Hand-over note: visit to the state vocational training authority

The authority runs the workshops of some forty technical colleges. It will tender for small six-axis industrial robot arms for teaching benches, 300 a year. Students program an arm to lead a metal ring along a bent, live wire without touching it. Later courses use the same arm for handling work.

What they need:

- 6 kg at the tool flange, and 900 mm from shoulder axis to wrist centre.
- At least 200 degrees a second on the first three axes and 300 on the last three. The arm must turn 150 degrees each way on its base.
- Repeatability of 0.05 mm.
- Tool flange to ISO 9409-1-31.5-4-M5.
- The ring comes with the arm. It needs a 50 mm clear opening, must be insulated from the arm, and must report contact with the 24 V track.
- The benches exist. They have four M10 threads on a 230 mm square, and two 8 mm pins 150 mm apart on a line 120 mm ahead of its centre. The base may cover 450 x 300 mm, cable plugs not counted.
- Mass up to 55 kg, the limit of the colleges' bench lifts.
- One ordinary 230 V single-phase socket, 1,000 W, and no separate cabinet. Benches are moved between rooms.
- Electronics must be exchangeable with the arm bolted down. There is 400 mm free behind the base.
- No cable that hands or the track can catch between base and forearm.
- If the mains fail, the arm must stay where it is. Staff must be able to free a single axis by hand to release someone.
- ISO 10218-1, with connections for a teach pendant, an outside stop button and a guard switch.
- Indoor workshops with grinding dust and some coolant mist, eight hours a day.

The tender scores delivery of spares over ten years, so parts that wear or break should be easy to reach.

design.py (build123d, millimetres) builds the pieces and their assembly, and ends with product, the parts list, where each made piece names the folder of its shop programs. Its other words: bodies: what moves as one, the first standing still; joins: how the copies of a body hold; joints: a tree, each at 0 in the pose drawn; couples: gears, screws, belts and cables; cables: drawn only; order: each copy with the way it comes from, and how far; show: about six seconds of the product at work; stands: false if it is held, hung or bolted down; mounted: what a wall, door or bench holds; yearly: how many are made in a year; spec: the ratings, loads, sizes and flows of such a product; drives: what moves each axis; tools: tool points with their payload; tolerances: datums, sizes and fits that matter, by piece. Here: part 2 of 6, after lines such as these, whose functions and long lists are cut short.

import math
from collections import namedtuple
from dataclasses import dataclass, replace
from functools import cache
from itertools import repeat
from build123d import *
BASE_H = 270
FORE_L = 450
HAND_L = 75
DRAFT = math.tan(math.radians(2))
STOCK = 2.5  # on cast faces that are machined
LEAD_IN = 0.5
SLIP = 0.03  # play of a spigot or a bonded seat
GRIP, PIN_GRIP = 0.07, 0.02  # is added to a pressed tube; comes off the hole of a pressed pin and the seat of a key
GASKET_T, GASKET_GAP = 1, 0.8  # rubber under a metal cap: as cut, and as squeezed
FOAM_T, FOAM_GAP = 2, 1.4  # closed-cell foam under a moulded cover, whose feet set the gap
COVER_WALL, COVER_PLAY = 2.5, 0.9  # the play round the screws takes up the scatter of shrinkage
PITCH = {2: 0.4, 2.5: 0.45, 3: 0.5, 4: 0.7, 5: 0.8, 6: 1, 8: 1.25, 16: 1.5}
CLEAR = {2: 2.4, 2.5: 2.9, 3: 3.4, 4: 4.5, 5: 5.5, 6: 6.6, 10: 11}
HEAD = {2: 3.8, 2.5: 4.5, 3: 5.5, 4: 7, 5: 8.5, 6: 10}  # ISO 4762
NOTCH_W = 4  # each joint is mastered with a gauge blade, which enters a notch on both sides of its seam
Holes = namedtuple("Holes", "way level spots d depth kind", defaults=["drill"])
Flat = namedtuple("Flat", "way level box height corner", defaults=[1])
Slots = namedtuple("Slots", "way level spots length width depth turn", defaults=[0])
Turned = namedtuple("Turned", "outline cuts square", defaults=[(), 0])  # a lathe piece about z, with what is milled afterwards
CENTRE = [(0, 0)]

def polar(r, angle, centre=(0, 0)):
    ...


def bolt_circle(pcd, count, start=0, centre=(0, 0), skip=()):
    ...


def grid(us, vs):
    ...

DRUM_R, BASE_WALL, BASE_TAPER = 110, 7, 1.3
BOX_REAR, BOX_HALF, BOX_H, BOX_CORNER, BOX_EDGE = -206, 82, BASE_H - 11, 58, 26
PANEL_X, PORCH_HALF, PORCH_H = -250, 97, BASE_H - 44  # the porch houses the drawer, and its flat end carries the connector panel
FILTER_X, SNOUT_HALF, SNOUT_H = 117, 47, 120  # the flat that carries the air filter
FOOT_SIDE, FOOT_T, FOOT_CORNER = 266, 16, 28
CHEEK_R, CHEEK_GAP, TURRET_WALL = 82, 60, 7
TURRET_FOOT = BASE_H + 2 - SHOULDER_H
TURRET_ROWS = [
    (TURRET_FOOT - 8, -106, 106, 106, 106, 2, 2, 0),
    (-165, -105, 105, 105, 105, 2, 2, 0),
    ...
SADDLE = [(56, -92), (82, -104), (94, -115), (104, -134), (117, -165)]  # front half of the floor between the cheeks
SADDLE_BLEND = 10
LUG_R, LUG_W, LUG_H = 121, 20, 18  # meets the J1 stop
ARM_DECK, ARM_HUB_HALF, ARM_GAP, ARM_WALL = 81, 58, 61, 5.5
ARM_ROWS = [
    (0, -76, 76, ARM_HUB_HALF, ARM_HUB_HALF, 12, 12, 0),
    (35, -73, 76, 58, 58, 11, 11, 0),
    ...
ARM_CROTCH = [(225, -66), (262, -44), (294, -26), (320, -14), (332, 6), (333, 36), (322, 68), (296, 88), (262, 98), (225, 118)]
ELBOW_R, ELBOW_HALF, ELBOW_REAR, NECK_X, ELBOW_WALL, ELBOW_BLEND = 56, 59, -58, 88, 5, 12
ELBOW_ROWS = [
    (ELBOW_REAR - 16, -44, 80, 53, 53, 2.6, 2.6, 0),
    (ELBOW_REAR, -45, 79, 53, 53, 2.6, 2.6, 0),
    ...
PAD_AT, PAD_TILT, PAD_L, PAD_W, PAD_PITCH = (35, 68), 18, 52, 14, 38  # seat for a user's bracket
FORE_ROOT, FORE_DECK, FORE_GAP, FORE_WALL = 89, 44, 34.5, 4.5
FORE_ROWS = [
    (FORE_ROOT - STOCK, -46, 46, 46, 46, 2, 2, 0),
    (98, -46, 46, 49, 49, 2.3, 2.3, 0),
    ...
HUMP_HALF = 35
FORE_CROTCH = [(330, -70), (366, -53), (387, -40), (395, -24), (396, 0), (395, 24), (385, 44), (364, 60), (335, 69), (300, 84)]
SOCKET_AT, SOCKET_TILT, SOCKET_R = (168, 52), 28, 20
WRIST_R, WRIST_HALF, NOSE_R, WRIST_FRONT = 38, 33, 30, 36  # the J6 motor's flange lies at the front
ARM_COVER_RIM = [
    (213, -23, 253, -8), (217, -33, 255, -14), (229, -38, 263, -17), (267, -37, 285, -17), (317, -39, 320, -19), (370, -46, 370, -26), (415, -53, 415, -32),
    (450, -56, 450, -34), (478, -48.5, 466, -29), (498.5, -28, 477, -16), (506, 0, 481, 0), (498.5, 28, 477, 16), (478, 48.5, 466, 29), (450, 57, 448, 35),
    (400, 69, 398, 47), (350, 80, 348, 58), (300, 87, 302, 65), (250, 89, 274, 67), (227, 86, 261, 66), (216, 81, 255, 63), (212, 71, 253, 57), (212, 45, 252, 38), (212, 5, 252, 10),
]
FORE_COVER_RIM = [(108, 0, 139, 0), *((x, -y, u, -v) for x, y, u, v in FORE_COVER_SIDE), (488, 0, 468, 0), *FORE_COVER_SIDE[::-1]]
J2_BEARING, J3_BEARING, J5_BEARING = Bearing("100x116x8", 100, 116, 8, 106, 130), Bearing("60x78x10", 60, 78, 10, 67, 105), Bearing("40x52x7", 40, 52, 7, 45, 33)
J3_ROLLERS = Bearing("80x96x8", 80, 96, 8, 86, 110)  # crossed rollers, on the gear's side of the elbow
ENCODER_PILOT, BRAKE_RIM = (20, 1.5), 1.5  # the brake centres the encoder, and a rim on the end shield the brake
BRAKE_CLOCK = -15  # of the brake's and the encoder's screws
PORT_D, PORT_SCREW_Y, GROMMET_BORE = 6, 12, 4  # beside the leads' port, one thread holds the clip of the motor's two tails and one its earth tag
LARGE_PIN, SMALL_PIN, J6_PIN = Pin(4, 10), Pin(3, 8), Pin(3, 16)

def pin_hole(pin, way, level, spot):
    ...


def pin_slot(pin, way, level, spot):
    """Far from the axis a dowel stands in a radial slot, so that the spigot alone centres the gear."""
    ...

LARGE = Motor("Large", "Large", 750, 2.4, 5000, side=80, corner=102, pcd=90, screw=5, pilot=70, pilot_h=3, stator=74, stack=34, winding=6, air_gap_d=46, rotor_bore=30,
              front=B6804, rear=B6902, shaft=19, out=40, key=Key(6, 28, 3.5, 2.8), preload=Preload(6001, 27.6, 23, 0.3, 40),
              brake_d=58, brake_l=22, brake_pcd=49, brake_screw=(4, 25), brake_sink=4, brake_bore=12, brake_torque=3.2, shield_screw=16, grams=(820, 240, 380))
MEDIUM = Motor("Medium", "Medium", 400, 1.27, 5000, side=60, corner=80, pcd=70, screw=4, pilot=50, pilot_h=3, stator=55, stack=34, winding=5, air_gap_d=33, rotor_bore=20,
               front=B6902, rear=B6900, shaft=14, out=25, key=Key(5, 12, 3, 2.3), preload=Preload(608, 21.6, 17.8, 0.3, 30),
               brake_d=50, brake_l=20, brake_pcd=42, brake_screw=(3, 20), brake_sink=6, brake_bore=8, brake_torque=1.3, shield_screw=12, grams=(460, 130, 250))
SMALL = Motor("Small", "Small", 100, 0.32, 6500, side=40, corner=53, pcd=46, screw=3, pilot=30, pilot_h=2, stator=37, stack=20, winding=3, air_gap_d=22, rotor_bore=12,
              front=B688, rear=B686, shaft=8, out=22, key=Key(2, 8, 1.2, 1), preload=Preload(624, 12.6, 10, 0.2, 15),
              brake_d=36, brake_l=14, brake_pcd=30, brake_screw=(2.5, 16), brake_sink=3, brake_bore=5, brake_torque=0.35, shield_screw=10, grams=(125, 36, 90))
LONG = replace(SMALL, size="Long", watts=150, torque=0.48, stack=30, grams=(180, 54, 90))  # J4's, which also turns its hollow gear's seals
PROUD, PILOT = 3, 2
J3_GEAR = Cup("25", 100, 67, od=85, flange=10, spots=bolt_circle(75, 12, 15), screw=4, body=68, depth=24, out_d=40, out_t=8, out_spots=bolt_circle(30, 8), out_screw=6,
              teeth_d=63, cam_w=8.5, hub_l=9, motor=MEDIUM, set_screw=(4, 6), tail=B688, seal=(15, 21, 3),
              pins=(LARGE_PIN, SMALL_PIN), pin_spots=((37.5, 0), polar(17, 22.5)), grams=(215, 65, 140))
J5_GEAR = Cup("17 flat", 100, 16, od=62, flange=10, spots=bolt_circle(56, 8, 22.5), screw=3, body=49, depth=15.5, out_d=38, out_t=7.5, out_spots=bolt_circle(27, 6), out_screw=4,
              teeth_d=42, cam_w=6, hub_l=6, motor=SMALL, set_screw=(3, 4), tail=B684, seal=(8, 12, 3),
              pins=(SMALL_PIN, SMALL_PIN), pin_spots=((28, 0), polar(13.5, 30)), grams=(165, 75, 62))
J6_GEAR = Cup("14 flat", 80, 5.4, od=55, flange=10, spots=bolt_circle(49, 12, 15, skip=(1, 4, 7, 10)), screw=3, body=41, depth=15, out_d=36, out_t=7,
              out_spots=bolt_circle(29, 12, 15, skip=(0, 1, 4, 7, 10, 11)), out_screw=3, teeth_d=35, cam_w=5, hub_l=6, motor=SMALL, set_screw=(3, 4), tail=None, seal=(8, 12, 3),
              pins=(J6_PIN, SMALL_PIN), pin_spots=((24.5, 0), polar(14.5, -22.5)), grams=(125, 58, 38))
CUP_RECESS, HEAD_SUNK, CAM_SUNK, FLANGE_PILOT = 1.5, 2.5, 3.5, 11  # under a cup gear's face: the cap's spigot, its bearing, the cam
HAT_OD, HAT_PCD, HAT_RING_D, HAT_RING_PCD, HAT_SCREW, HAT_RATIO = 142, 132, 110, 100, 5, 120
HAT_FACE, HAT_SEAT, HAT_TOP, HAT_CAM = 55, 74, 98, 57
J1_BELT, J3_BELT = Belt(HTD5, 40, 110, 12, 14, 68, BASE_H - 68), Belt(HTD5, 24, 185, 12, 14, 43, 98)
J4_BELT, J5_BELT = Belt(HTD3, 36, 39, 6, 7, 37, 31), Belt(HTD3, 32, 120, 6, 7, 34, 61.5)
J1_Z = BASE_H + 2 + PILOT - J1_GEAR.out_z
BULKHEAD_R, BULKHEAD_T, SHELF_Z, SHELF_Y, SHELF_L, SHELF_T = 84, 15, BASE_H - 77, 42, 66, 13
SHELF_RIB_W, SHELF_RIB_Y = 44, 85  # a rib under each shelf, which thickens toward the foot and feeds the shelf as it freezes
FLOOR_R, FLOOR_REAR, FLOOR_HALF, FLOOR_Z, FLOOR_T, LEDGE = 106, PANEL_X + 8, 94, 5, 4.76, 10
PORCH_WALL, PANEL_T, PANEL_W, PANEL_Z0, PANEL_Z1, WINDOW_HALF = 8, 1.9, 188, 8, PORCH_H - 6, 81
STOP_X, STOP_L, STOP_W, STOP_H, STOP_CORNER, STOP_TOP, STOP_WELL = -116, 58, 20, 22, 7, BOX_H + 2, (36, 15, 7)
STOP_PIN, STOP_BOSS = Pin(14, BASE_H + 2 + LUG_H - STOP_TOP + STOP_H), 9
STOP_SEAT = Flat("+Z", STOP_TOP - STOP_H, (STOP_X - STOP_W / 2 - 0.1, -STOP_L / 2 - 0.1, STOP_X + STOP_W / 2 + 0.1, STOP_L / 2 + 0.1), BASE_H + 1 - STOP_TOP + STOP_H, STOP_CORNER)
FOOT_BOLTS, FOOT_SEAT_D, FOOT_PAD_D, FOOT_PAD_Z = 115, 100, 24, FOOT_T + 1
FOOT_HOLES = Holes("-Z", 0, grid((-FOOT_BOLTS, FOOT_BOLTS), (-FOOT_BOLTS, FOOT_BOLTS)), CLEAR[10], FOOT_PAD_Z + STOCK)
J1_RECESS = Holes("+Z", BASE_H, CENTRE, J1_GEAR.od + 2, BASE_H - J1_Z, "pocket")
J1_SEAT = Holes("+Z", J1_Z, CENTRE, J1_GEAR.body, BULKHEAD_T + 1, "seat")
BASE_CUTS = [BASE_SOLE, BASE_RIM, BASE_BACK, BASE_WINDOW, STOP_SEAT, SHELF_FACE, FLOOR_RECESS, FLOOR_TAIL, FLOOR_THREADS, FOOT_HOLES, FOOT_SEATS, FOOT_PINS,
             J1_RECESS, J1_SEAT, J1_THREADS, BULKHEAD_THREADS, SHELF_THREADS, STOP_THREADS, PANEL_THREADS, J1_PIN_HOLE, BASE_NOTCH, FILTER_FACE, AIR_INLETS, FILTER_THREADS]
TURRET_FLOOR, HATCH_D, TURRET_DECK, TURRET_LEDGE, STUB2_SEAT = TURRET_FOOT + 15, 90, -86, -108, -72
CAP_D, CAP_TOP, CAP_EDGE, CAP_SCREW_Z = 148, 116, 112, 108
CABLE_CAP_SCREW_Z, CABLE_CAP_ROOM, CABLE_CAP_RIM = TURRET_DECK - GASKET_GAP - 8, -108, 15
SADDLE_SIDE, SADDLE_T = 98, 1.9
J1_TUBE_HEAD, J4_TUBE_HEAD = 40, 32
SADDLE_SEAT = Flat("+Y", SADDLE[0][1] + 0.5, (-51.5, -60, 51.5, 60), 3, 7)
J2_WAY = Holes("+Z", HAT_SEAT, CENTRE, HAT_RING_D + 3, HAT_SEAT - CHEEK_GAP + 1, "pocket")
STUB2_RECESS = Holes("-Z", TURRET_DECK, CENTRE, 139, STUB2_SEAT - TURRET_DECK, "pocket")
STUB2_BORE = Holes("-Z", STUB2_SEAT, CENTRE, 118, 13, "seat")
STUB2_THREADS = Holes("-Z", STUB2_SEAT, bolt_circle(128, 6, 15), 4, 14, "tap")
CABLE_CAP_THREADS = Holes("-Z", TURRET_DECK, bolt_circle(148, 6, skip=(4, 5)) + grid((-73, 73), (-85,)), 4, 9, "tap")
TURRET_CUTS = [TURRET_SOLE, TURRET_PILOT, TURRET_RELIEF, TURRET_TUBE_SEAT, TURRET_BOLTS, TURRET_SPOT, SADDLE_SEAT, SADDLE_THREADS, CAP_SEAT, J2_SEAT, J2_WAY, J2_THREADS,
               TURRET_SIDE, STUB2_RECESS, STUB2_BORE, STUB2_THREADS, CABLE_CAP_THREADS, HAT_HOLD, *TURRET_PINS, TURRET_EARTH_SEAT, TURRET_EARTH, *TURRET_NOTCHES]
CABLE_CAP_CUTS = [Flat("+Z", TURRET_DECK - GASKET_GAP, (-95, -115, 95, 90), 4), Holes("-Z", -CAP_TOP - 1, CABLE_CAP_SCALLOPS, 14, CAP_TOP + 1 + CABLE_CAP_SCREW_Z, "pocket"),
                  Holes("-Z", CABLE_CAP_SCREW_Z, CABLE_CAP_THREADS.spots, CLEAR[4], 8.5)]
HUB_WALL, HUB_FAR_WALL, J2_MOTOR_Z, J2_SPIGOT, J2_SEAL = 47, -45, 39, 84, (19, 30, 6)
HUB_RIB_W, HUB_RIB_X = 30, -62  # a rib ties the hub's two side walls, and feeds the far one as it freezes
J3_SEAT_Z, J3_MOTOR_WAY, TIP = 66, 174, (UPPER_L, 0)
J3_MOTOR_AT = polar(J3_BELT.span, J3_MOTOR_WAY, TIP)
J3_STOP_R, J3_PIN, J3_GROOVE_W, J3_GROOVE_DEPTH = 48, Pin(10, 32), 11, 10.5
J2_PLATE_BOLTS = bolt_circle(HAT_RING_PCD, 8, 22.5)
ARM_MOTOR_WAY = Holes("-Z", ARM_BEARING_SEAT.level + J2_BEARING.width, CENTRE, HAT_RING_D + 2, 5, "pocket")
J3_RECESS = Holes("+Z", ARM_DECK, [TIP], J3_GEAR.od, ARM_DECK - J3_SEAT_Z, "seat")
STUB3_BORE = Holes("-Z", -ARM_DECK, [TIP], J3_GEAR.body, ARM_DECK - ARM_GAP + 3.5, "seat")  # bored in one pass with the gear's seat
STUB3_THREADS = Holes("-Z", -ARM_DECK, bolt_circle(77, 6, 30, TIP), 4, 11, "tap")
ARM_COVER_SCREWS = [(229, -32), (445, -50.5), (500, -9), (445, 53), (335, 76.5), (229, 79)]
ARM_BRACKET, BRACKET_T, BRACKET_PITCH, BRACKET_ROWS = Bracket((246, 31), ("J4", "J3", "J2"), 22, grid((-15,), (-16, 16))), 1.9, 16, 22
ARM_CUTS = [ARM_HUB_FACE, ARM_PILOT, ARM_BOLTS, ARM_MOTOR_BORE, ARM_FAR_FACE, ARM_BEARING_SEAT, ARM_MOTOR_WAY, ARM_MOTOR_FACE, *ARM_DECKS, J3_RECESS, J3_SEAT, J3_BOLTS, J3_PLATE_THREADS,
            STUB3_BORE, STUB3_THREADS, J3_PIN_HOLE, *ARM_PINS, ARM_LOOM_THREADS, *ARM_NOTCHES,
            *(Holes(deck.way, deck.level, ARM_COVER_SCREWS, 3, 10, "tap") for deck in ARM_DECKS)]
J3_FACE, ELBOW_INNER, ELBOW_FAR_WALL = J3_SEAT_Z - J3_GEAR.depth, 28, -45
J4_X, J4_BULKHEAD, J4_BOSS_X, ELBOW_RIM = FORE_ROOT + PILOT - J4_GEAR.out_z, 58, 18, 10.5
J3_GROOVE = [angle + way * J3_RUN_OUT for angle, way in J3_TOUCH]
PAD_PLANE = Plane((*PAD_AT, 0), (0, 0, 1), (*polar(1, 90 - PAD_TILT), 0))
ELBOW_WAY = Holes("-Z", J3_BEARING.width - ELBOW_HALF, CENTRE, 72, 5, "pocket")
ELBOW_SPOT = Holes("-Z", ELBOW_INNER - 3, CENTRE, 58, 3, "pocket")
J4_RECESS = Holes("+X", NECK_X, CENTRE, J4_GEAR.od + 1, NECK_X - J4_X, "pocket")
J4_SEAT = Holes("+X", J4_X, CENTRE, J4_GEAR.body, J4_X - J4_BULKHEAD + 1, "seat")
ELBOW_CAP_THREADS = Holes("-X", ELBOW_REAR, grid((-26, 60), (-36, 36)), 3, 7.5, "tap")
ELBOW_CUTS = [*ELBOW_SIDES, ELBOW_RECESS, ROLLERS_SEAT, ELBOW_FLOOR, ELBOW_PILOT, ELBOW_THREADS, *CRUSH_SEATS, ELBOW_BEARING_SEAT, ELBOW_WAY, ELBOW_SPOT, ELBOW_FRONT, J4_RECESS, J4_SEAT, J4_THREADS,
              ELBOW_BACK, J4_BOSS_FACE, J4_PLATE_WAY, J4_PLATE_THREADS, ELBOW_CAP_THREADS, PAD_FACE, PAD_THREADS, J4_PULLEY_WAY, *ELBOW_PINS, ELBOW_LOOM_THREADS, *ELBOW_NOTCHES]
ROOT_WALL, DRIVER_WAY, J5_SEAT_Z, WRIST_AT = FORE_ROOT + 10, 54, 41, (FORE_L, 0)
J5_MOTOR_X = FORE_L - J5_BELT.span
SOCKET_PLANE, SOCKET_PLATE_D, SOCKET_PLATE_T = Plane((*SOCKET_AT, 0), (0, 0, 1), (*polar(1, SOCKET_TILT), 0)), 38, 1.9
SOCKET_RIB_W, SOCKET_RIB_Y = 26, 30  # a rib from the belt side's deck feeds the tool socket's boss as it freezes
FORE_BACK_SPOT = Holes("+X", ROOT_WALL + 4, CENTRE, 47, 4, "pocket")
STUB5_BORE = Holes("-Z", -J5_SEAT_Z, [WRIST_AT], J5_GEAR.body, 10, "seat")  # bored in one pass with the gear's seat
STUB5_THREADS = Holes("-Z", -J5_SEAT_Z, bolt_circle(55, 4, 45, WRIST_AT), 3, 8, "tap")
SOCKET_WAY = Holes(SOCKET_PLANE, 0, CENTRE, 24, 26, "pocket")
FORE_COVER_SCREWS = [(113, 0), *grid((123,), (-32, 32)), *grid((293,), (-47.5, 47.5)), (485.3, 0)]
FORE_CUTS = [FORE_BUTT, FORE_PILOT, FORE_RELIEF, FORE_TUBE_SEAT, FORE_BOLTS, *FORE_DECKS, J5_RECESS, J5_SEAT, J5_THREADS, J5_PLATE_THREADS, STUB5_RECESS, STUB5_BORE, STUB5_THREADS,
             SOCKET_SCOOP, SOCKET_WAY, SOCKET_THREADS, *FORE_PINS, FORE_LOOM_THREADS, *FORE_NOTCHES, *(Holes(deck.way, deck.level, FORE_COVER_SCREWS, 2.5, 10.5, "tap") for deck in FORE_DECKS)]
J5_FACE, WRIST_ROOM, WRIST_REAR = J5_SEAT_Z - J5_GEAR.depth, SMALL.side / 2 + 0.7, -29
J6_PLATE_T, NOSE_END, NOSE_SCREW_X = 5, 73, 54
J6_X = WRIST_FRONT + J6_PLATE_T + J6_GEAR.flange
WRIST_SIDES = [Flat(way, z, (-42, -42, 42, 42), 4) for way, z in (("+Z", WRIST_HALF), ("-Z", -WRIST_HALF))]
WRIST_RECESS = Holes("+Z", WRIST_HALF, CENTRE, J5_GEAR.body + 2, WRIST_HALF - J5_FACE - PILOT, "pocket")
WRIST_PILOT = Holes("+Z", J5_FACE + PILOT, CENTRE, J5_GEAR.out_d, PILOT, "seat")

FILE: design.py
WRIST_BEARING_SEAT = Holes("-Z", -WRIST_HALF, CENTRE, J5_BEARING.od, J5_BEARING.width, "seat")
WRIST_WAY = Holes("-Z", J5_BEARING.width - WRIST_HALF, CENTRE, 48, 9, "pocket")
WRIST_SPOT = Holes("-Z", WRIST_WAY.level + WRIST_WAY.depth, CENTRE, 42, WRIST_ROOM - WRIST_WAY.level - WRIST_WAY.depth, "pocket")
WRIST_BOLTS = Holes("-Z", WRIST_ROOM, J5_GEAR.out_spots, J5_GEAR.out_screw, 6, "sunk")
WRIST_FACE = Flat("+X", WRIST_FRONT + PILOT, (-38, -38, 38, 38), 4)
J6_SEAT = Holes("+X", WRIST_FACE.level, CENTRE, 55, PILOT, "seat")
WRIST_POCKET = Flat("+X", WRIST_FRONT + SMALL.back - 4, (-WRIST_ROOM, -WRIST_ROOM, WRIST_ROOM, WRIST_ROOM), 4 - SMALL.back, 5)
J6_THREADS = Holes("+X", WRIST_FRONT, J6_GEAR.spots, J6_GEAR.screw, 8, "tap")
WRIST_LEAD_WAY = Slots("+X", WRIST_FRONT, [(0, 1 - WRIST_ROOM)], 9, 6.5, 17, 90)  # the J6 motor's leads slide in along it
ANGLE_TURN, ANGLE_W, ANGLE_SCREW, ANGLE_CLIP = -69, 8, (-15 - BRACKET_T, 0), (0, 15)  # an angle on the J6 motor holds its tails' clip on J5's axis
WRIST_PINS = [pin_hole(J5_GEAR.pins[1], "+Z", J5_FACE, J5_GEAR.pin_spots[1]), pin_slot(SMALL_PIN, "+X", WRIST_FRONT, J6_GEAR.pin_spots[0])]
WRIST_NOTCH = Slots("+Z", WRIST_HALF, [polar(WRIST_R + 2, SOCKET_TILT)], 12, NOTCH_W, 5, SOCKET_TILT)
WRIST_SEAT = Slots(Plane((0, 0, 0), (0, 0, 1), (*polar(1, 64), 0)), WRIST_R + 2, CENTRE, 24, 11, 3.5)  # a level is laid here to check J5's zero
WRIST_CUTS = [*WRIST_SIDES, WRIST_RECESS, WRIST_PILOT, WRIST_BEARING_SEAT, WRIST_WAY, WRIST_SPOT, WRIST_BOLTS, WRIST_FACE, J6_SEAT, WRIST_POCKET, WRIST_LEAD_WAY, J6_THREADS, *WRIST_PINS, WRIST_NOTCH, WRIST_SEAT]

FLANGE_D, FLANGE_RECESS, FLANGE_PCD, FLANGE_SCREW, FLANGE_PIN = 40, 20, 31.5, 5, 5  # ISO 9409-1-31.5-4-M5
FLANGE_X, FLANGE_SINK = J6_X + J6_GEAR.depth, 3.5
FLANGE_BOLTS, FLANGE_DOWEL = J6_GEAR.out_spots, (J6_GEAR.pin_spots[1][0], -J6_GEAR.pin_spots[1][1])
FLANGE_THREADS = Holes("+Z", HAND_L, bolt_circle(FLANGE_PCD, 4, 45), FLANGE_SCREW, 11, "tap")
FLANGE_CUTS = [Holes("+Z", HAND_L, FLANGE_BOLTS, 6, FLANGE_SINK, "pocket"), Holes("+Z", HAND_L - FLANGE_SINK, FLANGE_BOLTS, CLEAR[3], 6), FLANGE_THREADS,
               Holes("+Z", HAND_L, [(FLANGE_PCD / 2, 0)], FLANGE_PIN, 10, "ream"), Holes("+Z", HAND_L, [FLANGE_DOWEL], SMALL_PIN.d, 10, "ream"),
               Slots("+Z", HAND_L, [(0, FLANGE_D / 2 + 2)], 8, NOTCH_W, 4, 90)]
NOSE_CUTS = [Holes("+Z", NOSE_END, J6_GEAR.spots, 6, NOSE_END - NOSE_SCREW_X, "pocket"), Holes("+Z", NOSE_SCREW_X, J6_GEAR.spots, CLEAR[3], 3.5),
             Slots("+Z", NOSE_END, [polar(NOSE_R - 5, 45)], 16, NOTCH_W, 2, 45)]
J6_PLATE_CUTS = [Holes("+Z", WRIST_FRONT + J6_PLATE_T, J6_GEAR.spots, CLEAR[3], J6_PLATE_T + 0.5),
                 Holes("+Z", WRIST_FRONT + J6_PLATE_T, J6_GEAR.pin_spots[:1], J6_PIN.d + 0.2, J6_PLATE_T + 0.5),
                 Holes("+Z", WRIST_FRONT + J6_PLATE_T + CUP_RECESS, bolt_circle(SMALL.pcd, 4, 45), 11, CUP_RECESS, "pocket"),
                 Holes("+Z", WRIST_FRONT + J6_PLATE_T, bolt_circle(SMALL.pcd, 4, 45), SMALL.screw, J6_PLATE_T + 0.5, "sunk")]
J2_PLATE_CUTS = [Holes("+Z", HUB_WALL, J2_PLATE_BOLTS, CLEAR[HAT_SCREW], 8.5), Holes("-Z", J2_MOTOR_Z, bolt_circle(HAT_RING_PCD + 2, 4), 12, 8.5, "pocket"),
                 Holes("+Z", HAT_FACE - 2, bolt_circle(LARGE.pcd, 4, 45), 14, HAT_FACE - 2 - HUB_WALL, "pocket"),
                 Holes("+Z", HUB_WALL, bolt_circle(LARGE.pcd, 4, 45), LARGE.screw, 8.5, "sunk")]
SPACER_D, SPACER_END, SPACER_SCREW_X, HOLDER_D, HOLDER_END, HOLDER_SCREW_X = 45, 102, 84, 44, 121, 108
TOOL_CLOCK, SPACER_CABLE_X, HOLDER_SPIGOT = -45, 95, 14
TERMINAL = Holes("-Z", SPACER_CABLE_X + 2.5, CENTRE, 3, 7.5, "tap")  # binds the cable's core to the holder
STEM_ROOT, STEM_D, STEM_END, RING_R, RING_WIRE = 22, 15, 159, 32, 4
MARKER, MARKER_AT = (6, 4, 48), 14  # a sleeve on the outer cable
RING_X = STEM_END - RING_WIRE / 2 + RING_R
HOLDER_THREADS = Holes("+Z", SPACER_END, bolt_circle(FLANGE_PCD, 2, 90), 4, 12, "tap")
SPACER_CUTS = [Holes("+Z", SPACER_END, FLANGE_THREADS.spots, 9.5, SPACER_END - SPACER_SCREW_X, "pocket"), Holes("+Z", SPACER_SCREW_X, FLANGE_THREADS.spots, CLEAR[FLANGE_SCREW], 9.5), HOLDER_THREADS,
               Holes("-Z", HAND_L, [(FLANGE_PCD / 2, 0)], FLANGE_PIN + 0.1, 3.5), Holes("-X", -SPACER_D / 2, [(0, SPACER_CABLE_X)], 4.5, 17)]
HOLDER_SCREWS = bolt_circle(FLANGE_PCD, 2, 90 + TOOL_CLOCK)
HOLDER_CUTS = [Holes("+Z", HOLDER_END, HOLDER_SCREWS, 8, HOLDER_END - HOLDER_SCREW_X, "pocket"), Holes("+Z", HOLDER_SCREW_X, HOLDER_SCREWS, CLEAR[4], 6.5),
               Flat("+Z", STEM_END - RING_WIRE, (-STEM_D, -RING_WIRE / 2 - 0.03, STEM_D, RING_WIRE / 2 + 0.03), RING_WIRE + 1), TERMINAL]

# The forks' inner faces are cast with a pad of stock, and are faced through their bores as far as the next link's hub sweeps
Cheeks = namedtuple("Cheeks", "centre gap pad d bore")
J2_CHEEKS, J3_CHEEKS = Cheeks((0, 0), CHEEK_GAP, 150, 162, J2_WAY.d), Cheeks(TIP, ARM_GAP, 108, 117, J3_GEAR.body)
J5_CHEEKS = Cheeks(WRIST_AT, FORE_GAP, 72, 81, J5_GEAR.body)

# ---------------------------------------------------------------- hollow stubs that carry the support bearings
Stub = namedtuple("Stub", "flange t bore bearing reach way threads screw_l")  # z = 0 on the cheek, +z into the joint
J2_STUB = Stub(138, 8, STUB2_BORE, J2_BEARING, 23, 92, STUB2_THREADS, 16)
J3_STUB = Stub(84, 4, STUB3_BORE, J3_BEARING, 32, 50, STUB3_THREADS, 12)
J5_STUB = Stub(61, 4, STUB5_BORE, J5_BEARING, 15, 34, STUB5_THREADS, 10)
TURRET_CLIP = STUB2_THREADS.spots[4]

# ---------------------------------------------------------------- covers
Cover = namedtuple("Cover", "rim height slope spots screw relief crease", defaults=[None, None])  # relief: place, diameter and height of a round room inside; crease: its ends and width
EAR_T, FOOT_RIM = 3, 0.6  # under a cover screw's head; by which its foot is wider than two diameters

# ---------------------------------------------------------------- sculpted bodies


def even(rows, count):
    """Rows at even steps, on curves that pass through the given ones and never overshoot them."""
    steps = [math.hypot(b[0] - a[0], max(abs(v - u) for u, v in zip(a[1:5], b[1:5]))) for a, b in zip(rows, rows[1:])]
    rates = [[(v - u) / h for u, v in zip(a, b)] for a, b, h in zip(rows, rows[1:], steps)]
    slopes = [rates[0], *([2 * p * q / (p + q) if p * q > 0 else 0 for p, q in zip(a, b)] for a, b in zip(rates, rates[1:])), rates[-1]]
    out = []
    for i in range(count):
        s, k = i * sum(steps) / (count - 1), 0
        while k < len(steps) - 1 and s > steps[k]:
            s, k = s - steps[k], k + 1
        t, h = s / steps[k], steps[k]
        out.append([(1 + 2 * t) * (1 - t) ** 2 * a + t * (1 - t) ** 2 * h * p + t * t * (3 - 2 * t) * b + t * t * (t - 1) * h * q
                    for a, b, p, q in zip(rows[k], rows[k + 1], slopes[k], slopes[k + 1])])
    return out


def half_section(y0, y1, high, n, hump, spans=16):
    """Points (y, z) of one side of a section: n = 2 is an ellipse, 12 nearly square, with draft on its flanks."""
    points = []
    for k in range(spans + 1):
        t = math.pi * k / spans
        t += 0.16 * (1 - 2 / n) * math.sin(4 * t)
        reach = (abs(math.cos(t)) ** n + abs(math.sin(t)) ** n) ** (-1 / n)
        across, z = reach * math.cos(t), high * reach * math.sin(t) * (k < spans)
        y = (y0 + y1) / 2 + across * ((y1 - y0) / 2 - DRAFT * (1 - 2 / n) * abs(z))
        points.append((y + hump * (across > 0) * max(1 - (z / HUMP_HALF) ** 2, 0), z))
    return points


def whole_section(y0, y1, high, n):
    half = half_section(y0, y1, high, n, 0, 12)
    return half[:-1] + [(y, -z) for y, z in half[:0:-1]]


def hull(rows, count, at=Plane.XY, spans=16):
    """A smooth solid along x through the rows, with a parting line on z = 0. Where it tapers, its sections lean for draft."""
    def side(x, y0, y1, high, n, hump, taper):
        points = [at.from_local_coords((x + DRAFT * (1 - 2 / n) * taper * abs(z), y, z)) for y, z in half_section(y0, y1, high, n, hump, spans)]
        return Edge.make_spline(points, parameters=list(range(len(points))))

    rows = even(rows, count)
    tapers = [math.sin(math.atan2((b[2] - b[1] - a[2] + a[1]) / 2, b[0] - a[0])) for a, b in zip(rows[:1] + rows, rows[1:] + rows[-1:])]
    rings = [(side(x, y0, y1, near, n, hump, taper), side(x, y0, y1, -far, m, hump, taper)) for (x, y0, y1, near, far, n, m, hump), taper in zip(rows, tapers)]
    ends = [Face(Wire([half, Edge.make_line(half @ 1, half @ 0)])) for half in rings[0] + rings[-1]]
    solid = Solid(Shell([*Shell.make_loft([Wire(ring) for ring in rings]).faces(), *ends]))
    return solid.fix()


def round_hull(rows, count):
    """The same for full, symmetric sections, in one face."""
    rings = [[Vector(x, y, z) for y, z in whole_section(y0, y1, near, n)] for x, y0, y1, near, _, n, _, _ in even(rows, count)]
    return Solid.make_loft([Wire([Edge.make_spline(r, periodic=True, parameters=list(range(len(r) + 1)))]) for r in rings])


def thinner(rows, wall):
    return [(x, y0 + wall, y1 - wall, near - wall, far - wall, n, m, hump) for x, y0, y1, near, far, n, m, hump in rows]


def round_end(row, last=84):
    """Rows that close a loft as a barrel about z, with the edges as full as the row's."""
    x, _, r, near, far, n, m, _ = row
    ends = [polar(1, a) for a in (*range(12, last, 12), last)]
    return [(x + r * s, -r * c, r * c, near * (1 - s ** n) ** (1 / n), far * (1 - s ** m) ** (1 / m), n * (1 - 0.5 * s ** 4), m * (1 - 0.5 * s ** 4), 0) for c, s in ends]


def barrel_end(row, way=1):
    """Rows that close a loft as a barrel about z, at its full width."""
    x, _, r, *rest = row
    return [(x + way * r * s, -r * c, r * c, *rest) for c, s in (polar(1, a) for a in range(17, 86, 17))][::way]


def inset(points, by):
    """An anticlockwise outline, moved inward."""
    moved = []
    for before, p, after in zip(points[-1:] + points[:-1], points, points[1:] + points[:1]):
        way = ((Vector(p) - Vector(before)).normalized() + (Vector(after) - Vector(p)).normalized()).normalized()
        moved.append((p[0] - by * way.Y, p[1] + by * way.X))
    return moved


def loop(points, z, like=None):
    """A closed smooth outline at height z; outlines of one loft are spaced alike."""
    like, run = like or points, [0]
    for a, b in zip(like, like[1:] + like[:1]):
        run.append(run[-1] + math.dist(a, b))
    return Wire([Edge.make_spline([Vector(x, y, z) for x, y in points], periodic=True, parameters=run)])


def dome(table, height, slope, wall=0):
    """A cover's body from its rim on z = 0 up to its crown; with a wall, the room inside it."""
    rim, crown = inset([p[:2] for p in table], wall), [p[2:] for p in table]
    like = [((x + u) / 2, (y + v) / 2) for x, y, u, v in table]
    low, rings = -0.5 * bool(wall), []
    for c, s in (polar(1, a) for a in range(0, 91, 15)):
        f = (1 - slope) * (1 - c) + slope * s
        rings.append(loop([(x + (u - x) * f, y + (v - y) * f) for (x, y), (u, v) in zip(rim, crown)], low + (height - wall - low) * s, like))
    return Solid.make_loft(rings)


def fork_gap(crotch, half, far):
    """The room between a fork's cheeks, from its rounded crotch out to x = far."""
    with BuildPart() as gap:
        with BuildSketch():
            with BuildLine():
                Spline(*crotch)
                Polyline(crotch[-1], (far, crotch[-1][1]), (far, crotch[0][1]), crotch[0])
            make_face()
        extrude(amount=half, both=True)
    return gap.part


def seams(part, first, second):
    """The edges along which two joined bodies meet."""
    return [e for e in part.edges() if all(b.shell().distance_to(e @ 0.4) < 0.01 for b in (first, second))]


def barrel(r, half):
    """A drum about z, with draft to both sides of a rounded ridge."""
    flank = [(r + DRAFT * (2 - math.hypot(z, 2)), z) for z in (half * math.sinh(k / 2) / math.sinh(3) for k in range(-6, 7))]
    with BuildPart() as drum:
        with BuildSketch(Plane.YZ):
            with BuildLine():
                Polyline(flank[0], (0, -half), (0, half), flank[-1])
                Spline(*flank)
            make_face()
        revolve(axis=Axis.Z)
    return drum.part


def beyond(turn, level):
    """All that lies past an end face at this distance, in this direction about z. The face has draft to both sides of the parting."""
    lean = math.tan(math.radians(1.05))
    with BuildPart() as waste:
        with BuildSketch(Plane.XZ.rotated((0, 0, turn))):
            Polygon((level, 0), (level - 200 * lean, -200), (level + 100, -200), (level + 100, 200), (level - 200 * lean, 200), align=None)
        extrude(amount=200, both=True)
    return waste.part


# ---------------------------------------------------------------- machined and turned features
UP = (Align.CENTER, Align.CENTER, Align.MIN)
AXES = {"X": Plane.YZ, "Y": Plane.ZX, "Z": Plane.XY}


def mouth(way, level, spot):
    """The plane at a spot of a machined face, with z out of the metal."""
    plane, sign = (way, 1) if isinstance(way, Plane) else (AXES[way[1]], int(way[0] + "1"))
    return Plane(plane.from_local_coords((*spot, level)), plane.x_dir, plane.z_dir * sign)


def revolved(outline):
    """A solid about z from points (r, z); a third number is the radius of the arc that leads to that point."""
    with BuildPart() as solid:
        with BuildSketch(Plane.XZ):
            with BuildLine():
                for a, b in zip(outline, outline[1:] + outline[:1]):
                    RadiusArc(a[:2], b[:2], -b[2]) if len(b) > 2 else Line(a[:2], b)
            make_face()
        revolve(axis=Axis.Z)
    return solid.part

def stepped(start, outside, inside=(), edge=LEAD_IN):
    """The outline of a turned piece from steps (diameter, z at which it ends), with its outer corners chamfered."""
    def run(steps):
        points, z = [], start
        for d, end in steps:
            points += [(d / 2, z), (d / 2, end)]
            z = end
        return points

    corners, outline = run(outside) + run(inside or [(0, outside[-1][1])])[::-1], []
    for before, p, after in zip(corners[-1:] + corners[:-1], corners, corners[1:] + corners[:1]):
        come, go = Vector(p) - Vector(before), Vector(after) - Vector(p)
        short = min(come.length, go.length)
        size = 0 if come.cross(go).Z < 0 or p[0] == 0 or short < 0.45 else edge if short > 1.4 else min(edge, 0.3)
        outline += [(q.X, q.Y) for q in (Vector(p) - come.normalized() * size, Vector(p) + go.normalized() * size)] if size else [p]
    return outline


def tube(od, bore, start, end):
    return revolved(stepped(start, [(od, end)], [(bore, end)], 0))


def hole_outline(h):
    r, point = h.d / 2, math.tan(math.radians(20))
    if h.kind == "tap":
        core, deep = r - PITCH[h.d] / 2, h.depth + 2.5 * PITCH[h.d]
        return [(0, -deep - core * point), (core, -deep), (core, -h.depth), (r, -h.depth), (r, 0), (0, 0)]
    if h.kind == "sunk":  # ISO 10642
        return [(0, -h.depth), (CLEAR[h.d] / 2, -h.depth), (CLEAR[h.d] / 2, CLEAR[h.d] / 2 - 2.24 * r), (2.24 * r, 0), (0, 0)]
    if h.kind in ("seat", "ream"):
        floor = [(0, -h.depth - 1 - (r - 0.1) * point), (r - 0.1, -h.depth - 1), (r - 0.1, -h.depth)] if h.kind == "ream" else [(0, -h.depth)]
        return [*floor, (r, -h.depth), (r, -LEAD_IN), (r + LEAD_IN, 0), (0, 0)]
    return [(0, -h.depth), (r, -h.depth), (r, 0), (0, 0)]


def machine(features):
    """Cuts flats, slots and holes from the piece that is being built."""
    for f in features:
        if isinstance(f, Flat):
            u0, v0, u1, v1 = f.box
            with BuildSketch(mouth(f.way, f.level, ((u0 + u1) / 2, (v0 + v1) / 2))) as area:
                RectangleRounded(u1 - u0, v1 - v0, f.corner)
            extrude(area.sketch, f.height, mode=Mode.SUBTRACT)
        elif isinstance(f, Slots):
            with BuildSketch(*(mouth(f.way, f.level, spot) for spot in f.spots)) as area:
                SlotOverall(f.length, f.width, rotation=f.turn)
            extrude(area.sketch, -f.depth, mode=Mode.SUBTRACT)
        else:
            cutter = revolved(hole_outline(f))
            add([mouth(f.way, f.level, spot).location * cutter for spot in f.spots], mode=Mode.SUBTRACT)


def block(x0, x1, y0, y1, z0, z1):
    return Solid.make_box(x1 - x0, y1 - y0, z1 - z0, Plane((x0, y0, z0)))


def post(way, start, end, d, spot=(0, 0), taper=0):
    """A round core or boss along an axis; with a taper it narrows toward its end."""
    at, length = mouth(("+" if end > start else "-") + way, start, spot), abs(end - start)
    return Solid.make_cone(d / 2, d / 2 - taper * length, length, at) if taper else Solid.make_cylinder(d / 2, length, at)


def window(centre, length, width, corner, start, end, turn=0):
    """A cored opening along z, which narrows outward."""
    with BuildPart() as opening:
        with BuildSketch(mouth("+Z" if end > start else "-Z", start, centre)):
            RectangleRounded(length, width, corner, rotation=turn)
        extrude(amount=abs(end - start), taper=2)
    return opening.part


# ---------------------------------------------------------------- cast links: the outside as moulded, the cored room, then the machining
UPRIGHT = Plane((0, 0, 0), (0, 1, 0), (0, 0, 1))
WIDE = 600


@cache
def base_shell(wall=0):
    """Drum, rear box, porch and snout; with a wall, the room in them."""
    lean, floor = math.tan(math.radians(BASE_TAPER)), Plane.XY.offset(-STOCK)
    boxes = []
    for rear, front, half, high, corner, edge in ((BOX_REAR, 0, BOX_HALF, BOX_H, BOX_CORNER, BOX_EDGE), (PANEL_X - STOCK, -20, PORCH_HALF, PORCH_H, 7, 6),
                                                  (50, FILTER_X + STOCK, SNOUT_HALF, SNOUT_H, 7, 6)):
        spread = lean * (high + STOCK) - wall
        with BuildPart() as box:
            with BuildSketch(floor):
                with Locations(((rear + front) / 2, 0)):
                    RectangleRounded(front - rear + 2 * spread, 2 * (half + spread), max(corner + spread, 9))
            extrude(amount=high + STOCK - wall, taper=BASE_TAPER)
            fillet(box.edges().group_by(Axis.Z)[-1], max(edge - wall, 3))
        boxes.append(box.part)
    with BuildPart() as shell:
        add(post("Z", -STOCK, BASE_H + STOCK - 1.5 * wall, 2 * (DRUM_R + lean * (BASE_H + STOCK) - wall), taper=lean))
        add(boxes)
    return shell.part


def floor_outline(margin):
    with BuildSketch() as outline:
        Circle(FLOOR_R - margin)
        with Locations(((FLOOR_REAR + margin) / 2, 0)):
            RectangleRounded(-FLOOR_REAR - margin, 2 * (FLOOR_HALF - margin), 10)
    return outline.sketch


@cache
def base_outside():
    with BuildPart() as base:
        add(base_shell())
        with BuildSketch(Plane.XY.offset(-STOCK)):
            RectangleRounded(FOOT_SIDE, FOOT_SIDE, FOOT_CORNER)
        extrude(amount=FOOT_T + STOCK, taper=3)
        add([post("Z", FOOT_T, FOOT_PAD_Z + STOCK, FOOT_PAD_D, spot, taper=1) for spot in FOOT_HOLES.spots])  # pads for the washers
    return base.part


@cache
def base_room():
    with BuildPart() as room:
        add(base_shell(BASE_WALL))
        add(block(PANEL_X + PORCH_WALL, FILTER_X - PORCH_WALL, -WIDE, WIDE, FOOT_T, WIDE), mode=Mode.INTERSECT)
        add(post("Z", J1_Z - BULKHEAD_T, BASE_H, 2 * BULKHEAD_R), mode=Mode.SUBTRACT)
        for y0, y1 in ((SHELF_Y, WIDE), (-WIDE, -SHELF_Y)):  # shelves for the J1 motor
            add(block(-J1_BELT.span - SHELF_L / 2, -J1_BELT.span + SHELF_L / 2, y0, y1, SHELF_Z - STOCK, SHELF_Z + SHELF_T), mode=Mode.SUBTRACT)
        for y0, y1 in ((SHELF_RIB_Y, WIDE), (-WIDE, -SHELF_RIB_Y)):
            add(block(-J1_BELT.span - SHELF_RIB_W / 2, -J1_BELT.span + SHELF_RIB_W / 2, y0, y1, 0, SHELF_Z), mode=Mode.SUBTRACT)
        add(Pos(STOP_X, 0, STOP_SEAT.level - STOP_BOSS) * plate(pierced(STOP_W + 14, STOP_L + 2 * STOP_BOSS, 12), 2 * STOP_H), mode=Mode.SUBTRACT)  # round the J1 stop
        extrude(Pos(0, 0, -STOCK) * floor_outline(LEDGE), FOOT_T + 2 * STOCK)
        add(post("Z", J1_Z - 2 * BULKHEAD_T, BASE_H, J1_SEAT.d - 2 * STOCK))
        add(post("Z", J1_Z + STOCK, BASE_H + 20, J1_RECESS.d - 2 * STOCK, taper=DRAFT))
    return room.part


def make_base():
    with BuildPart() as base:
        add(base_outside())
        add(base_room(), mode=Mode.SUBTRACT)
        machine(BASE_CUTS)
    return base.part


@cache
def turret_skin():
    return hull(TURRET_ROWS + round_end(TURRET_ROWS[-1]), 30, UPRIGHT)


def beyond_ledge(y, z, lean):
    """All that lies on the cable side of z and above a ledge at y, whose face leans for draft."""
    with BuildPart() as side:
        with BuildSketch(Plane.YZ):
            Polygon((y, z), (y + 50 * lean, z - 50), (WIDE, z - 50), (WIDE, z), align=None)
        extrude(amount=WIDE, both=True)
    return side.part


@cache
def turret_outside():
    with BuildPart() as turret:
        add(turret_skin())
        for z in (LUG_W / 2, -LUG_W / 2):
            add(window((LUG_R - 10, TURRET_FOOT + LUG_H / 2 - 1), 20, LUG_H + 2, 4, 0, z))
        add(beyond(-90, STOCK + 1 - TURRET_FOOT), mode=Mode.SUBTRACT)
        add(beyond_ledge(TURRET_LEDGE + STOCK, TURRET_DECK - STOCK, -DRAFT), mode=Mode.SUBTRACT)
    return turret.part


@cache
def turret_gap(wall=0):
    with BuildPart() as gap:
        with BuildSketch():
            with BuildLine():
                front, rear = ([(way * (x - wall / 2), y - wall) for x, y in SADDLE] for way in (1, -1))
                Polyline(rear[1], rear[0], front[0], front[1])
                Spline(*front[1:])
                Spline(*rear[1:])
                Polyline(front[-1], (front[-1][0], 2 * CHEEK_R), (rear[-1][0], 2 * CHEEK_R), rear[-1])
            make_face()
        extrude(amount=CHEEK_GAP + wall, both=True)
        if not wall:
            fillet([e for e in gap.edges().filter_by(Plane.XY) if e.bounding_box().max.Y < 0], SADDLE_BLEND)
        half = SADDLE_SIDE / 2 + 1
        add(block(-half, half, TURRET_FOOT, SADDLE_SEAT.level + STOCK - 2 * wall, -half, half), mode=Mode.SUBTRACT)
    return gap.part


@cache
def turret_room():
    with BuildPart() as room:
        add(hull(thinner(TURRET_ROWS[:5], TURRET_WALL), 10, UPRIGHT))
        add(block(-WIDE, WIDE, TURRET_FLOOR + STOCK, WIDE, -WIDE, WIDE), mode=Mode.INTERSECT)
        add(turret_gap(TURRET_WALL), mode=Mode.SUBTRACT)
        add(block(-WIDE, WIDE, TURRET_LEDGE - TURRET_WALL, 0, -WIDE, -CHEEK_GAP), mode=Mode.SUBTRACT)
        add(block(-50, 50, TURRET_LEDGE - 14, -50, TURRET_DECK + 4.5, -CHEEK_GAP - 5.5))  # the cables' way up the cheek
        add(window((0, -70), 116, 56, 12, STUB2_SEAT - 6, TURRET_DECK - 24))
        add(post("Z", -CHEEK_GAP, STUB2_SEAT - STOCK, STUB2_RECESS.d + 4), mode=Mode.SUBTRACT)
        add(post("Z", STUB2_SEAT - STOCK, TURRET_DECK - 26, STUB2_RECESS.d - 2 * STOCK, taper=DRAFT))
        add(post("Z", STUB2_SEAT - 5, HAT_SEAT + 5, J2_WAY.d - 2 * STOCK))
        add(post("Z", HAT_SEAT + STOCK, CAP_TOP + 18, HAT_OD - 2 * STOCK, taper=DRAFT))
        add(post("Y", TURRET_FLOOR + 20, SADDLE_SEAT.level + 10, HATCH_D))
        add(post("Y", TURRET_FOOT - 12, TURRET_FLOOR + 10, J1_TUBE_HEAD - 2 * STOCK))
    return room.part


def make_turret():
    with BuildPart() as turret:
        add(turret_outside())
        add(turret_gap(), mode=Mode.SUBTRACT)
        add(turret_room(), mode=Mode.SUBTRACT)
        machine(TURRET_CUTS)
    return turret.part


def cable_cap_opening():
    r = CHEEK_R - CABLE_CAP_RIM
    with BuildSketch() as opening:
        with BuildLine():
            ThreePointArc((r, 0), (0, r), (-r, 0))
            FilletPolyline((-r, 0), (-r, TURRET_LEDGE + 9), (r, TURRET_LEDGE + 9), (r, 0), radius=24)
        make_face()
    return opening.sketch


CABLE_CAP_FACE = TURRET_DECK - GASKET_GAP + STOCK


@cache
def cable_cap_outside():
    with BuildPart() as cap:
        add(turret_skin())
        add(beyond_ledge(TURRET_LEDGE + 1, CABLE_CAP_FACE, DRAFT), mode=Mode.INTERSECT)
    return cap.part


def cable_cap_room():
    with BuildPart() as room:
        opening = Pos(0, 0, CABLE_CAP_FACE) * cable_cap_opening()
        extrude(opening, CABLE_CAP_ROOM - CABLE_CAP_FACE + 3, taper=20)
        fillet(room.edges().group_by(Axis.Z)[0], 4)
        extrude(opening, 15, taper=20)
    return room.part


def make_shoulder_cable_cap():
    with BuildPart() as cap:
        add(cable_cap_outside())
        add(cable_cap_room(), mode=Mode.SUBTRACT)
        machine(CABLE_CAP_CUTS)
    return cap.part


@cache
def upper_arm_outside():
    with BuildPart() as arm:
        add(hull(barrel_end(ARM_ROWS[0], -1) + ARM_ROWS + barrel_end(ARM_ROWS[-1]), 40))
        add(block(-WIDE, WIDE, -WIDE, WIDE, -ARM_DECK - STOCK, ARM_DECK + STOCK), mode=Mode.INTERSECT)
    return arm.part


def upper_arm_gap():
    return fork_gap(ARM_CROTCH, ARM_GAP, WIDE)


@cache
def upper_arm_room():
    rows, deck, out = thinner(ARM_ROWS[:9], ARM_WALL), ARM_DECK - 9, ARM_DECK + 20
    with BuildPart() as room:
        add(hull(barrel_end(rows[0], -1) + rows, 26))
        add(block(-WIDE, WIDE, -WIDE, WIDE, -deck, deck), mode=Mode.INTERSECT)
        add(fork_gap(inset(ARM_CROTCH, ARM_WALL + 1), WIDE, WIDE), mode=Mode.SUBTRACT)
        for start, end in ((HUB_WALL - STOCK, out), (HUB_FAR_WALL, -out)):  # the hub's thick side walls
            add(post("Z", start, end, 148, (-8, 0)), mode=Mode.SUBTRACT)
        add(block(-WIDE, HUB_RIB_X, -HUB_RIB_W / 2, HUB_RIB_W / 2, -out, out), mode=Mode.SUBTRACT)
        add(post("Z", 30, ARM_HUB_HALF + 20, J2_SPIGOT - 2 * STOCK, taper=DRAFT))
        add(post("Z", -30, -ARM_HUB_HALF - 20, ARM_MOTOR_WAY.d - 2 * STOCK, taper=DRAFT))
        add(window(polar(4, J3_MOTOR_WAY, J3_MOTOR_AT), MEDIUM.side + 18, MEDIUM.side + 6, 6, deck - 5, out, J3_MOTOR_WAY))
        add(window((278, 24), 76, 78, 14, 5 - deck, -out))  # the cables' window
        for way in (1, -1):  # pockets in the cheeks
            add(window((363, 14), 50, 80, 14, way * (ARM_GAP + 7), way * out))
        add(post("Z", J3_SEAT_Z + STOCK, out, J3_RECESS.d - 2 * STOCK, TIP, DRAFT))
        add(post("Z", -ARM_DECK, -out, STUB3_BORE.d - 2 * STOCK, TIP, DRAFT))
        add(post("Z", -ARM_DECK, ARM_DECK, STUB3_BORE.d - 2 * STOCK, TIP))
    return room.part


def make_upper_arm():
    with BuildPart() as arm:
        add(upper_arm_outside())
        add(upper_arm_gap(), mode=Mode.SUBTRACT)
        add(upper_arm_room(), mode=Mode.SUBTRACT)
        machine(ARM_CUTS)
    return arm.part


def elbow_rim(margin=0):
    """The outline (y, z) of the elbow's rear face."""
    _, y0, y1, high, _, n, _, _ = ELBOW_ROWS[1]
    return whole_section(y0 + margin, y1 - margin, high - margin, n)


@cache
def elbow_outside():
    body, hub = round_hull(ELBOW_ROWS, 12), barrel(ELBOW_R + 2.5, 75)
    with BuildPart() as elbow:
        add([body, hub])
        fillet(seams(elbow.part, body, hub), ELBOW_BLEND)
        with BuildSketch(PAD_PLANE.offset(2)):
            SlotOverall(PAD_L, PAD_W)
        extrude(amount=-16)
        add([beyond(180, STOCK - ELBOW_REAR), beyond(0, NECK_X + STOCK - 0.1)], mode=Mode.SUBTRACT)
        add(block(-WIDE, WIDE, -WIDE, WIDE, -ELBOW_HALF - STOCK, ELBOW_HALF + STOCK), mode=Mode.INTERSECT)
    return elbow.part


@cache
def elbow_room():
    with BuildPart() as room:
        add(round_hull(thinner(ELBOW_ROWS, ELBOW_WALL), 12))
        add(block(ELBOW_REAR + 10, J4_BULKHEAD, -WIDE, WIDE, ELBOW_FAR_WALL, WIDE), mode=Mode.INTERSECT)
        with BuildSketch(Plane.YZ.offset(ELBOW_REAR + 13)):
            add(Face(loop(elbow_rim(ELBOW_RIM), 0)))
        extrude(amount=-25)
        add([post("Z", J3_FACE - ELBOW_WALL, WIDE, J3_ROLLERS.od + 2 * ELBOW_WALL), post("Z", ELBOW_INNER - STOCK, J3_FACE, ELBOW_SPOT.d - 3)], mode=Mode.SUBTRACT)  # round the J3 gear, and under it
        for z0, z1 in ((21, WIDE), (-WIDE, -21)):  # bosses for the J4 motor plate
            add(block(J4_BOSS_X - STOCK, J4_BOSS_X + 14, J4_BELT.span - 10, WIDE, z0, z1), mode=Mode.SUBTRACT)
        add(post("Z", -22, -ELBOW_HALF - 20, ELBOW_WAY.d - 2 * STOCK, taper=DRAFT))
        add(post("X", J4_BULKHEAD - 5, NECK_X, J4_SEAT.d - 2 * STOCK))
        add(post("X", J4_X + STOCK, NECK_X + 12, J4_RECESS.d - 2 * STOCK))
    return room.part


def make_elbow():
    with BuildPart() as elbow:
        add(elbow_outside())
        add(elbow_room(), mode=Mode.SUBTRACT)
        machine(ELBOW_CUTS)
        with BuildSketch(Plane.XY.offset(-ELBOW_HALF)):  # groove for the J3 stop pin
            with BuildLine(mode=Mode.PRIVATE):
                way = CenterArc((0, 0), J3_STOP_R, J3_GROOVE[0], J3_GROOVE[1] - J3_GROOVE[0])
            SlotArc(way, J3_GROOVE_W)
        extrude(amount=J3_GROOVE_DEPTH, dir=(0, 0, 1), mode=Mode.SUBTRACT)
    return elbow.part


@cache
def forearm_outside():
    with BuildPart() as arm:
        add(hull(FORE_ROWS + barrel_end(FORE_ROWS[-1]), 40, spans=24))
        add(SOCKET_PLANE.location * revolved([(0, -46), (SOCKET_R - 5, -46), (SOCKET_R, 1.5, 220), (0, 3.5)]))  # fairing of the tool socket
        add(beyond(180, STOCK - 0.1 - FORE_ROOT), mode=Mode.SUBTRACT)
        add(block(0, WIDE, -WIDE, WIDE, -FORE_DECK - STOCK, FORE_DECK + STOCK), mode=Mode.INTERSECT)
    return arm.part


def forearm_gap():
    return fork_gap(FORE_CROTCH, FORE_GAP, WIDE)


@cache
def forearm_room():
    deck, out = FORE_DECK - 7, FORE_DECK + 18
    with BuildPart() as room:
        add(hull(thinner(FORE_ROWS[:11], FORE_WALL), 24, spans=24))
        add(block(ROOT_WALL + STOCK, WIDE, -WIDE, WIDE, -deck, deck), mode=Mode.INTERSECT)
        add(fork_gap(inset(FORE_CROTCH, FORE_WALL + 1), WIDE, WIDE), mode=Mode.SUBTRACT)
        add(Solid.make_cylinder(SOCKET_R + 6, 56, SOCKET_PLANE.offset(-10)), mode=Mode.SUBTRACT)
        add(block(SOCKET_AT[0] - SOCKET_RIB_W / 2, SOCKET_AT[0] + SOCKET_RIB_W / 2, SOCKET_RIB_Y, WIDE, SOCKET_WAY.d / 2 + 1, out), mode=Mode.SUBTRACT)
        add(post("X", J5_MOTOR_X + 30, FORE_L - 40, DRIVER_WAY))  # the screwdriver's way to the root
        add(window((J5_MOTOR_X - 1.5, 0), SMALL.side + 12, SMALL.side + 3.5, 5, deck - 3, out))
        for way in (1, -1):
            add(post("Z", 0, way * out, STUB5_BORE.d - STOCK, WRIST_AT, DRAFT))
        add(window((235, 0), 100, 56, 16, deck - 3, out))
        add(window((278, 0), 186, 56, 16, 3 - deck, -out))
    return room.part


def make_forearm():
    with BuildPart() as arm:
        add(forearm_outside())
        add(forearm_gap(), mode=Mode.SUBTRACT)
        add(forearm_room(), mode=Mode.SUBTRACT)
        machine([*FORE_CUTS, FORE_BACK_SPOT])
    return arm.part


@cache
def wrist_outside():
    hub, nose = barrel(WRIST_R + 1.3, 45), post("X", 0, NOSE_END, 2 * NOSE_R)
    with BuildPart() as wrist:
        add([hub, nose])
        fillet(seams(wrist.part, hub, nose), 4)
        add(beyond(0, WRIST_FRONT + STOCK), mode=Mode.SUBTRACT)
        add(block(-WIDE, WIDE, -WIDE, WIDE, -WRIST_HALF - STOCK, WRIST_HALF + STOCK), mode=Mode.INTERSECT)
    return wrist.part


@cache
def wrist_room():
    with BuildPart() as room:
        add(post("X", WRIST_REAR, WRIST_FRONT + 12, SMALL.brake_d + 2.5))
        add(post("Z", 0, -WRIST_HALF - 18, WRIST_SPOT.d - 2 * STOCK - 1, taper=DRAFT))
    return room.part


def make_wrist():
    with BuildPart() as wrist:
        add(wrist_outside())
        add(wrist_room(), mode=Mode.SUBTRACT)
        machine(WRIST_CUTS)
    return wrist.part


# ---------------------------------------------------------------- moulded covers and their gaskets
ARM_COVER = Cover(ARM_COVER_RIM, 29, 0.08, ARM_COVER_SCREWS, 3)
FORE_COVER = Cover(FORE_COVER_RIM, 25, 0.25, FORE_COVER_SCREWS, 2.5, (WRIST_AT, J5_GEAR.od + 1.4, 10), (140, 430, 0.9))
ELBOW_CAP = Cover([(*p, *q) for p, q in zip(elbow_rim(), elbow_rim(20))], 24, 0.08, ELBOW_CAP_THREADS.spots, 3)


def notches(cover, width, start, taper):
    """A scallop from each screw out through the rim."""
    rim, cuts = loop([p[:2] for p in cover.rim], 0), []
    for spot in cover.spots:
        out = (rim.closest_points(Vertex(*spot, 0))[0] - Vector(spot)).normalized()
        with BuildPart() as notch:
            with BuildSketch(Plane(Vector(*spot, start) + out * 8, out, (0, 0, 1))):
                SlotCenterToCenter(16, width)
            extrude(amount=cover.height + 2, taper=taper)
        cuts.append(notch.part)
    return cuts


def cover_feet(cover):
    """The screws clamp these on the casting."""
    return [post("Z", 0, -FOAM_GAP, 2 * cover.screw + FOOT_RIM, spot, DRAFT) for spot in cover.spots]


def crease(cover):
    """A small step along both flanks, at half the height."""
    (x0, x1, width), level, f = cover.crease, cover.height / 2, (1 - cover.slope) * (1 - math.cos(math.radians(30))) + cover.slope / 2
    flank = [(x + (u - x) * f, y + (v - y) * f) for x, y, u, v in cover.rim]
    with BuildPart() as step:
        add(block(x0, x1, -WIDE, WIDE, level, cover.height))
        extrude(Face(loop(inset(flank, width), 0)), 2 * cover.height, dir=(0, 0, 1), mode=Mode.SUBTRACT)
    return step.part


def cover_outside(cover):
    with BuildPart() as outside:
        add(dome(cover.rim, cover.height, cover.slope))
        if cover.crease:
            add(crease(cover), mode=Mode.SUBTRACT)
        add(notches(cover, HEAD[cover.screw] + 0.6, EAR_T, -1.5), mode=Mode.SUBTRACT)
        add([post("Z", 0, EAR_T, 2.5 * cover.screw + COVER_PLAY, spot, DRAFT) for spot in cover.spots])
        add(cover_feet(cover))
        machine([Holes("+Z", EAR_T, cover.spots, cover.screw + COVER_PLAY, EAR_T + FOAM_T)])
    return outside.part


def cover_room(cover):
    with BuildPart() as room:
        add(dome(cover.rim, cover.height, cover.slope, COVER_WALL))
        add(notches(cover, 4 * cover.screw - 1.7, -1, -1), mode=Mode.SUBTRACT)
        if cover.relief:
            spot, d, high = cover.relief
            add(post("Z", -0.5, high, d, spot, DRAFT / 2))
    return room.part


def cover_shell(cover):
    with BuildPart() as shell:
        add(cover_outside(cover))
        add(cover_room(cover), mode=Mode.SUBTRACT)
    return shell.part


@cache
def make_upper_arm_belt_cover():
    return cover_shell(ARM_COVER)


def make_upper_arm_cable_cover():
    with BuildPart() as cover:
        add(make_upper_arm_belt_cover())
        mirror(about=Plane.XZ, mode=Mode.REPLACE)
    return cover.part

def make_forearm_cover():
    return cover_shell(FORE_COVER)


def make_elbow_cap():
    return cover_shell(ELBOW_CAP)


def cover_gasket(cover, width):
    rim = [p[:2] for p in cover.rim]
    with BuildPart() as gasket:
        with BuildSketch():
            add(Face(loop(rim, 0)))
            add(Face(loop(inset(rim, width), 0)), mode=Mode.SUBTRACT)
            with Locations(*cover.spots):
                Circle(2 * cover.screw - 0.7)
                Circle(cover.screw + FOOT_RIM / 2, mode=Mode.SUBTRACT)
            add(Face(loop(inset(rim, 0.2), 0)), mode=Mode.INTERSECT)
        extrude(amount=FOAM_T)
    return gasket.part


def make_upper_arm_gasket():
    return cover_gasket(ARM_COVER, 6)


def make_forearm_gasket():
    return cover_gasket(FORE_COVER, 5)


def make_elbow_gasket():
    return cover_gasket(ELBOW_CAP, 6)


def make_shoulder_gasket():
    r = CHEEK_R - 3
    with BuildPart() as gasket:
        with BuildSketch():
            with BuildLine():
                ThreePointArc((r, 0), (0, r), (-r, 0))
                FilletPolyline((-r, 0), (-r, TURRET_LEDGE + 2), (r, TURRET_LEDGE + 2), (r, 0), radius=8)
            make_face()
            add(cable_cap_opening(), mode=Mode.SUBTRACT)
            with Locations(*CABLE_CAP_THREADS.spots):
                Circle(CLEAR[4] / 2, mode=Mode.SUBTRACT)
        extrude(amount=GASKET_T)
    return gasket.part


# ---------------------------------------------------------------- turned pieces


def turned(shape):
    with BuildPart() as piece:
        add(revolved(shape.outline))
        if shape.square:
            Box(shape.square, shape.square, WIDE, mode=Mode.INTERSECT)
        machine(shape.cuts)
    return piece.part


def shaft_flat(d, start, end, depth):
    return Flat("+X", d / 2 - depth, (-d, start, d, end), depth + 0.6)


def keyway(m, z):
    return Slots("+X", m.shaft / 2, [(0, z)], m.key.length, m.key.width - PIN_GRIP, m.key.shaft, 90)


def lip(bearing):
    """The bore of a shoulder that touches the outer ring only."""
    return bearing.od - 3


def abutment(bearing):
    """A shoulder that touches the inner ring only."""
    return bearing.land - 0.6


def motor_housing(m):
    outline = stepped(m.housing_end, [(m.corner, 0), (m.pilot - SLIP, m.pilot_h)],
                      [(m.stator, m.stack_top), (m.stator - 2, -m.front.width), (m.front.od + SLIP, 0), (lip(m.front) + (m is LONG), m.pilot_h)])  # the long one's lip passes a stouter boring bar
    threads = [Holes(way, z, bolt_circle(m.pcd, 4, 45), m.screw, 2 * m.screw + 1, "tap") for way, z in (("+Z", 0), ("-Z", m.housing_end))]
    port = [Holes("+X", m.side / 2, [(0, m.port_z)], PORT_D, 4), Holes("+X", m.side / 2, grid((-PORT_SCREW_Y, PORT_SCREW_Y), (m.port_z,)), 3, 7.5, "tap")]
    return Turned(outline, threads + port, m.side)


def end_shield(m):
    outline = stepped(m.back - PILOT, [(m.brake_d + 2 * BRAKE_RIM, m.back), (m.corner, m.housing_end), (m.stator - SLIP, m.room_end)],
                      [(m.brake_d, m.back), (lip(m.rear), m.rear_seat), (m.rear.od, m.room_end)], 0.4)
    through = m.room_end - m.back + 1.5
    return Turned(outline, [Holes("-Z", m.back, bolt_circle(m.pcd, 4, 45), CLEAR[m.screw], through),
                            Holes("-Z", m.back, bolt_circle(m.brake_pcd, 3, BRAKE_CLOCK), m.brake_screw[0], through, "tap")], m.side)
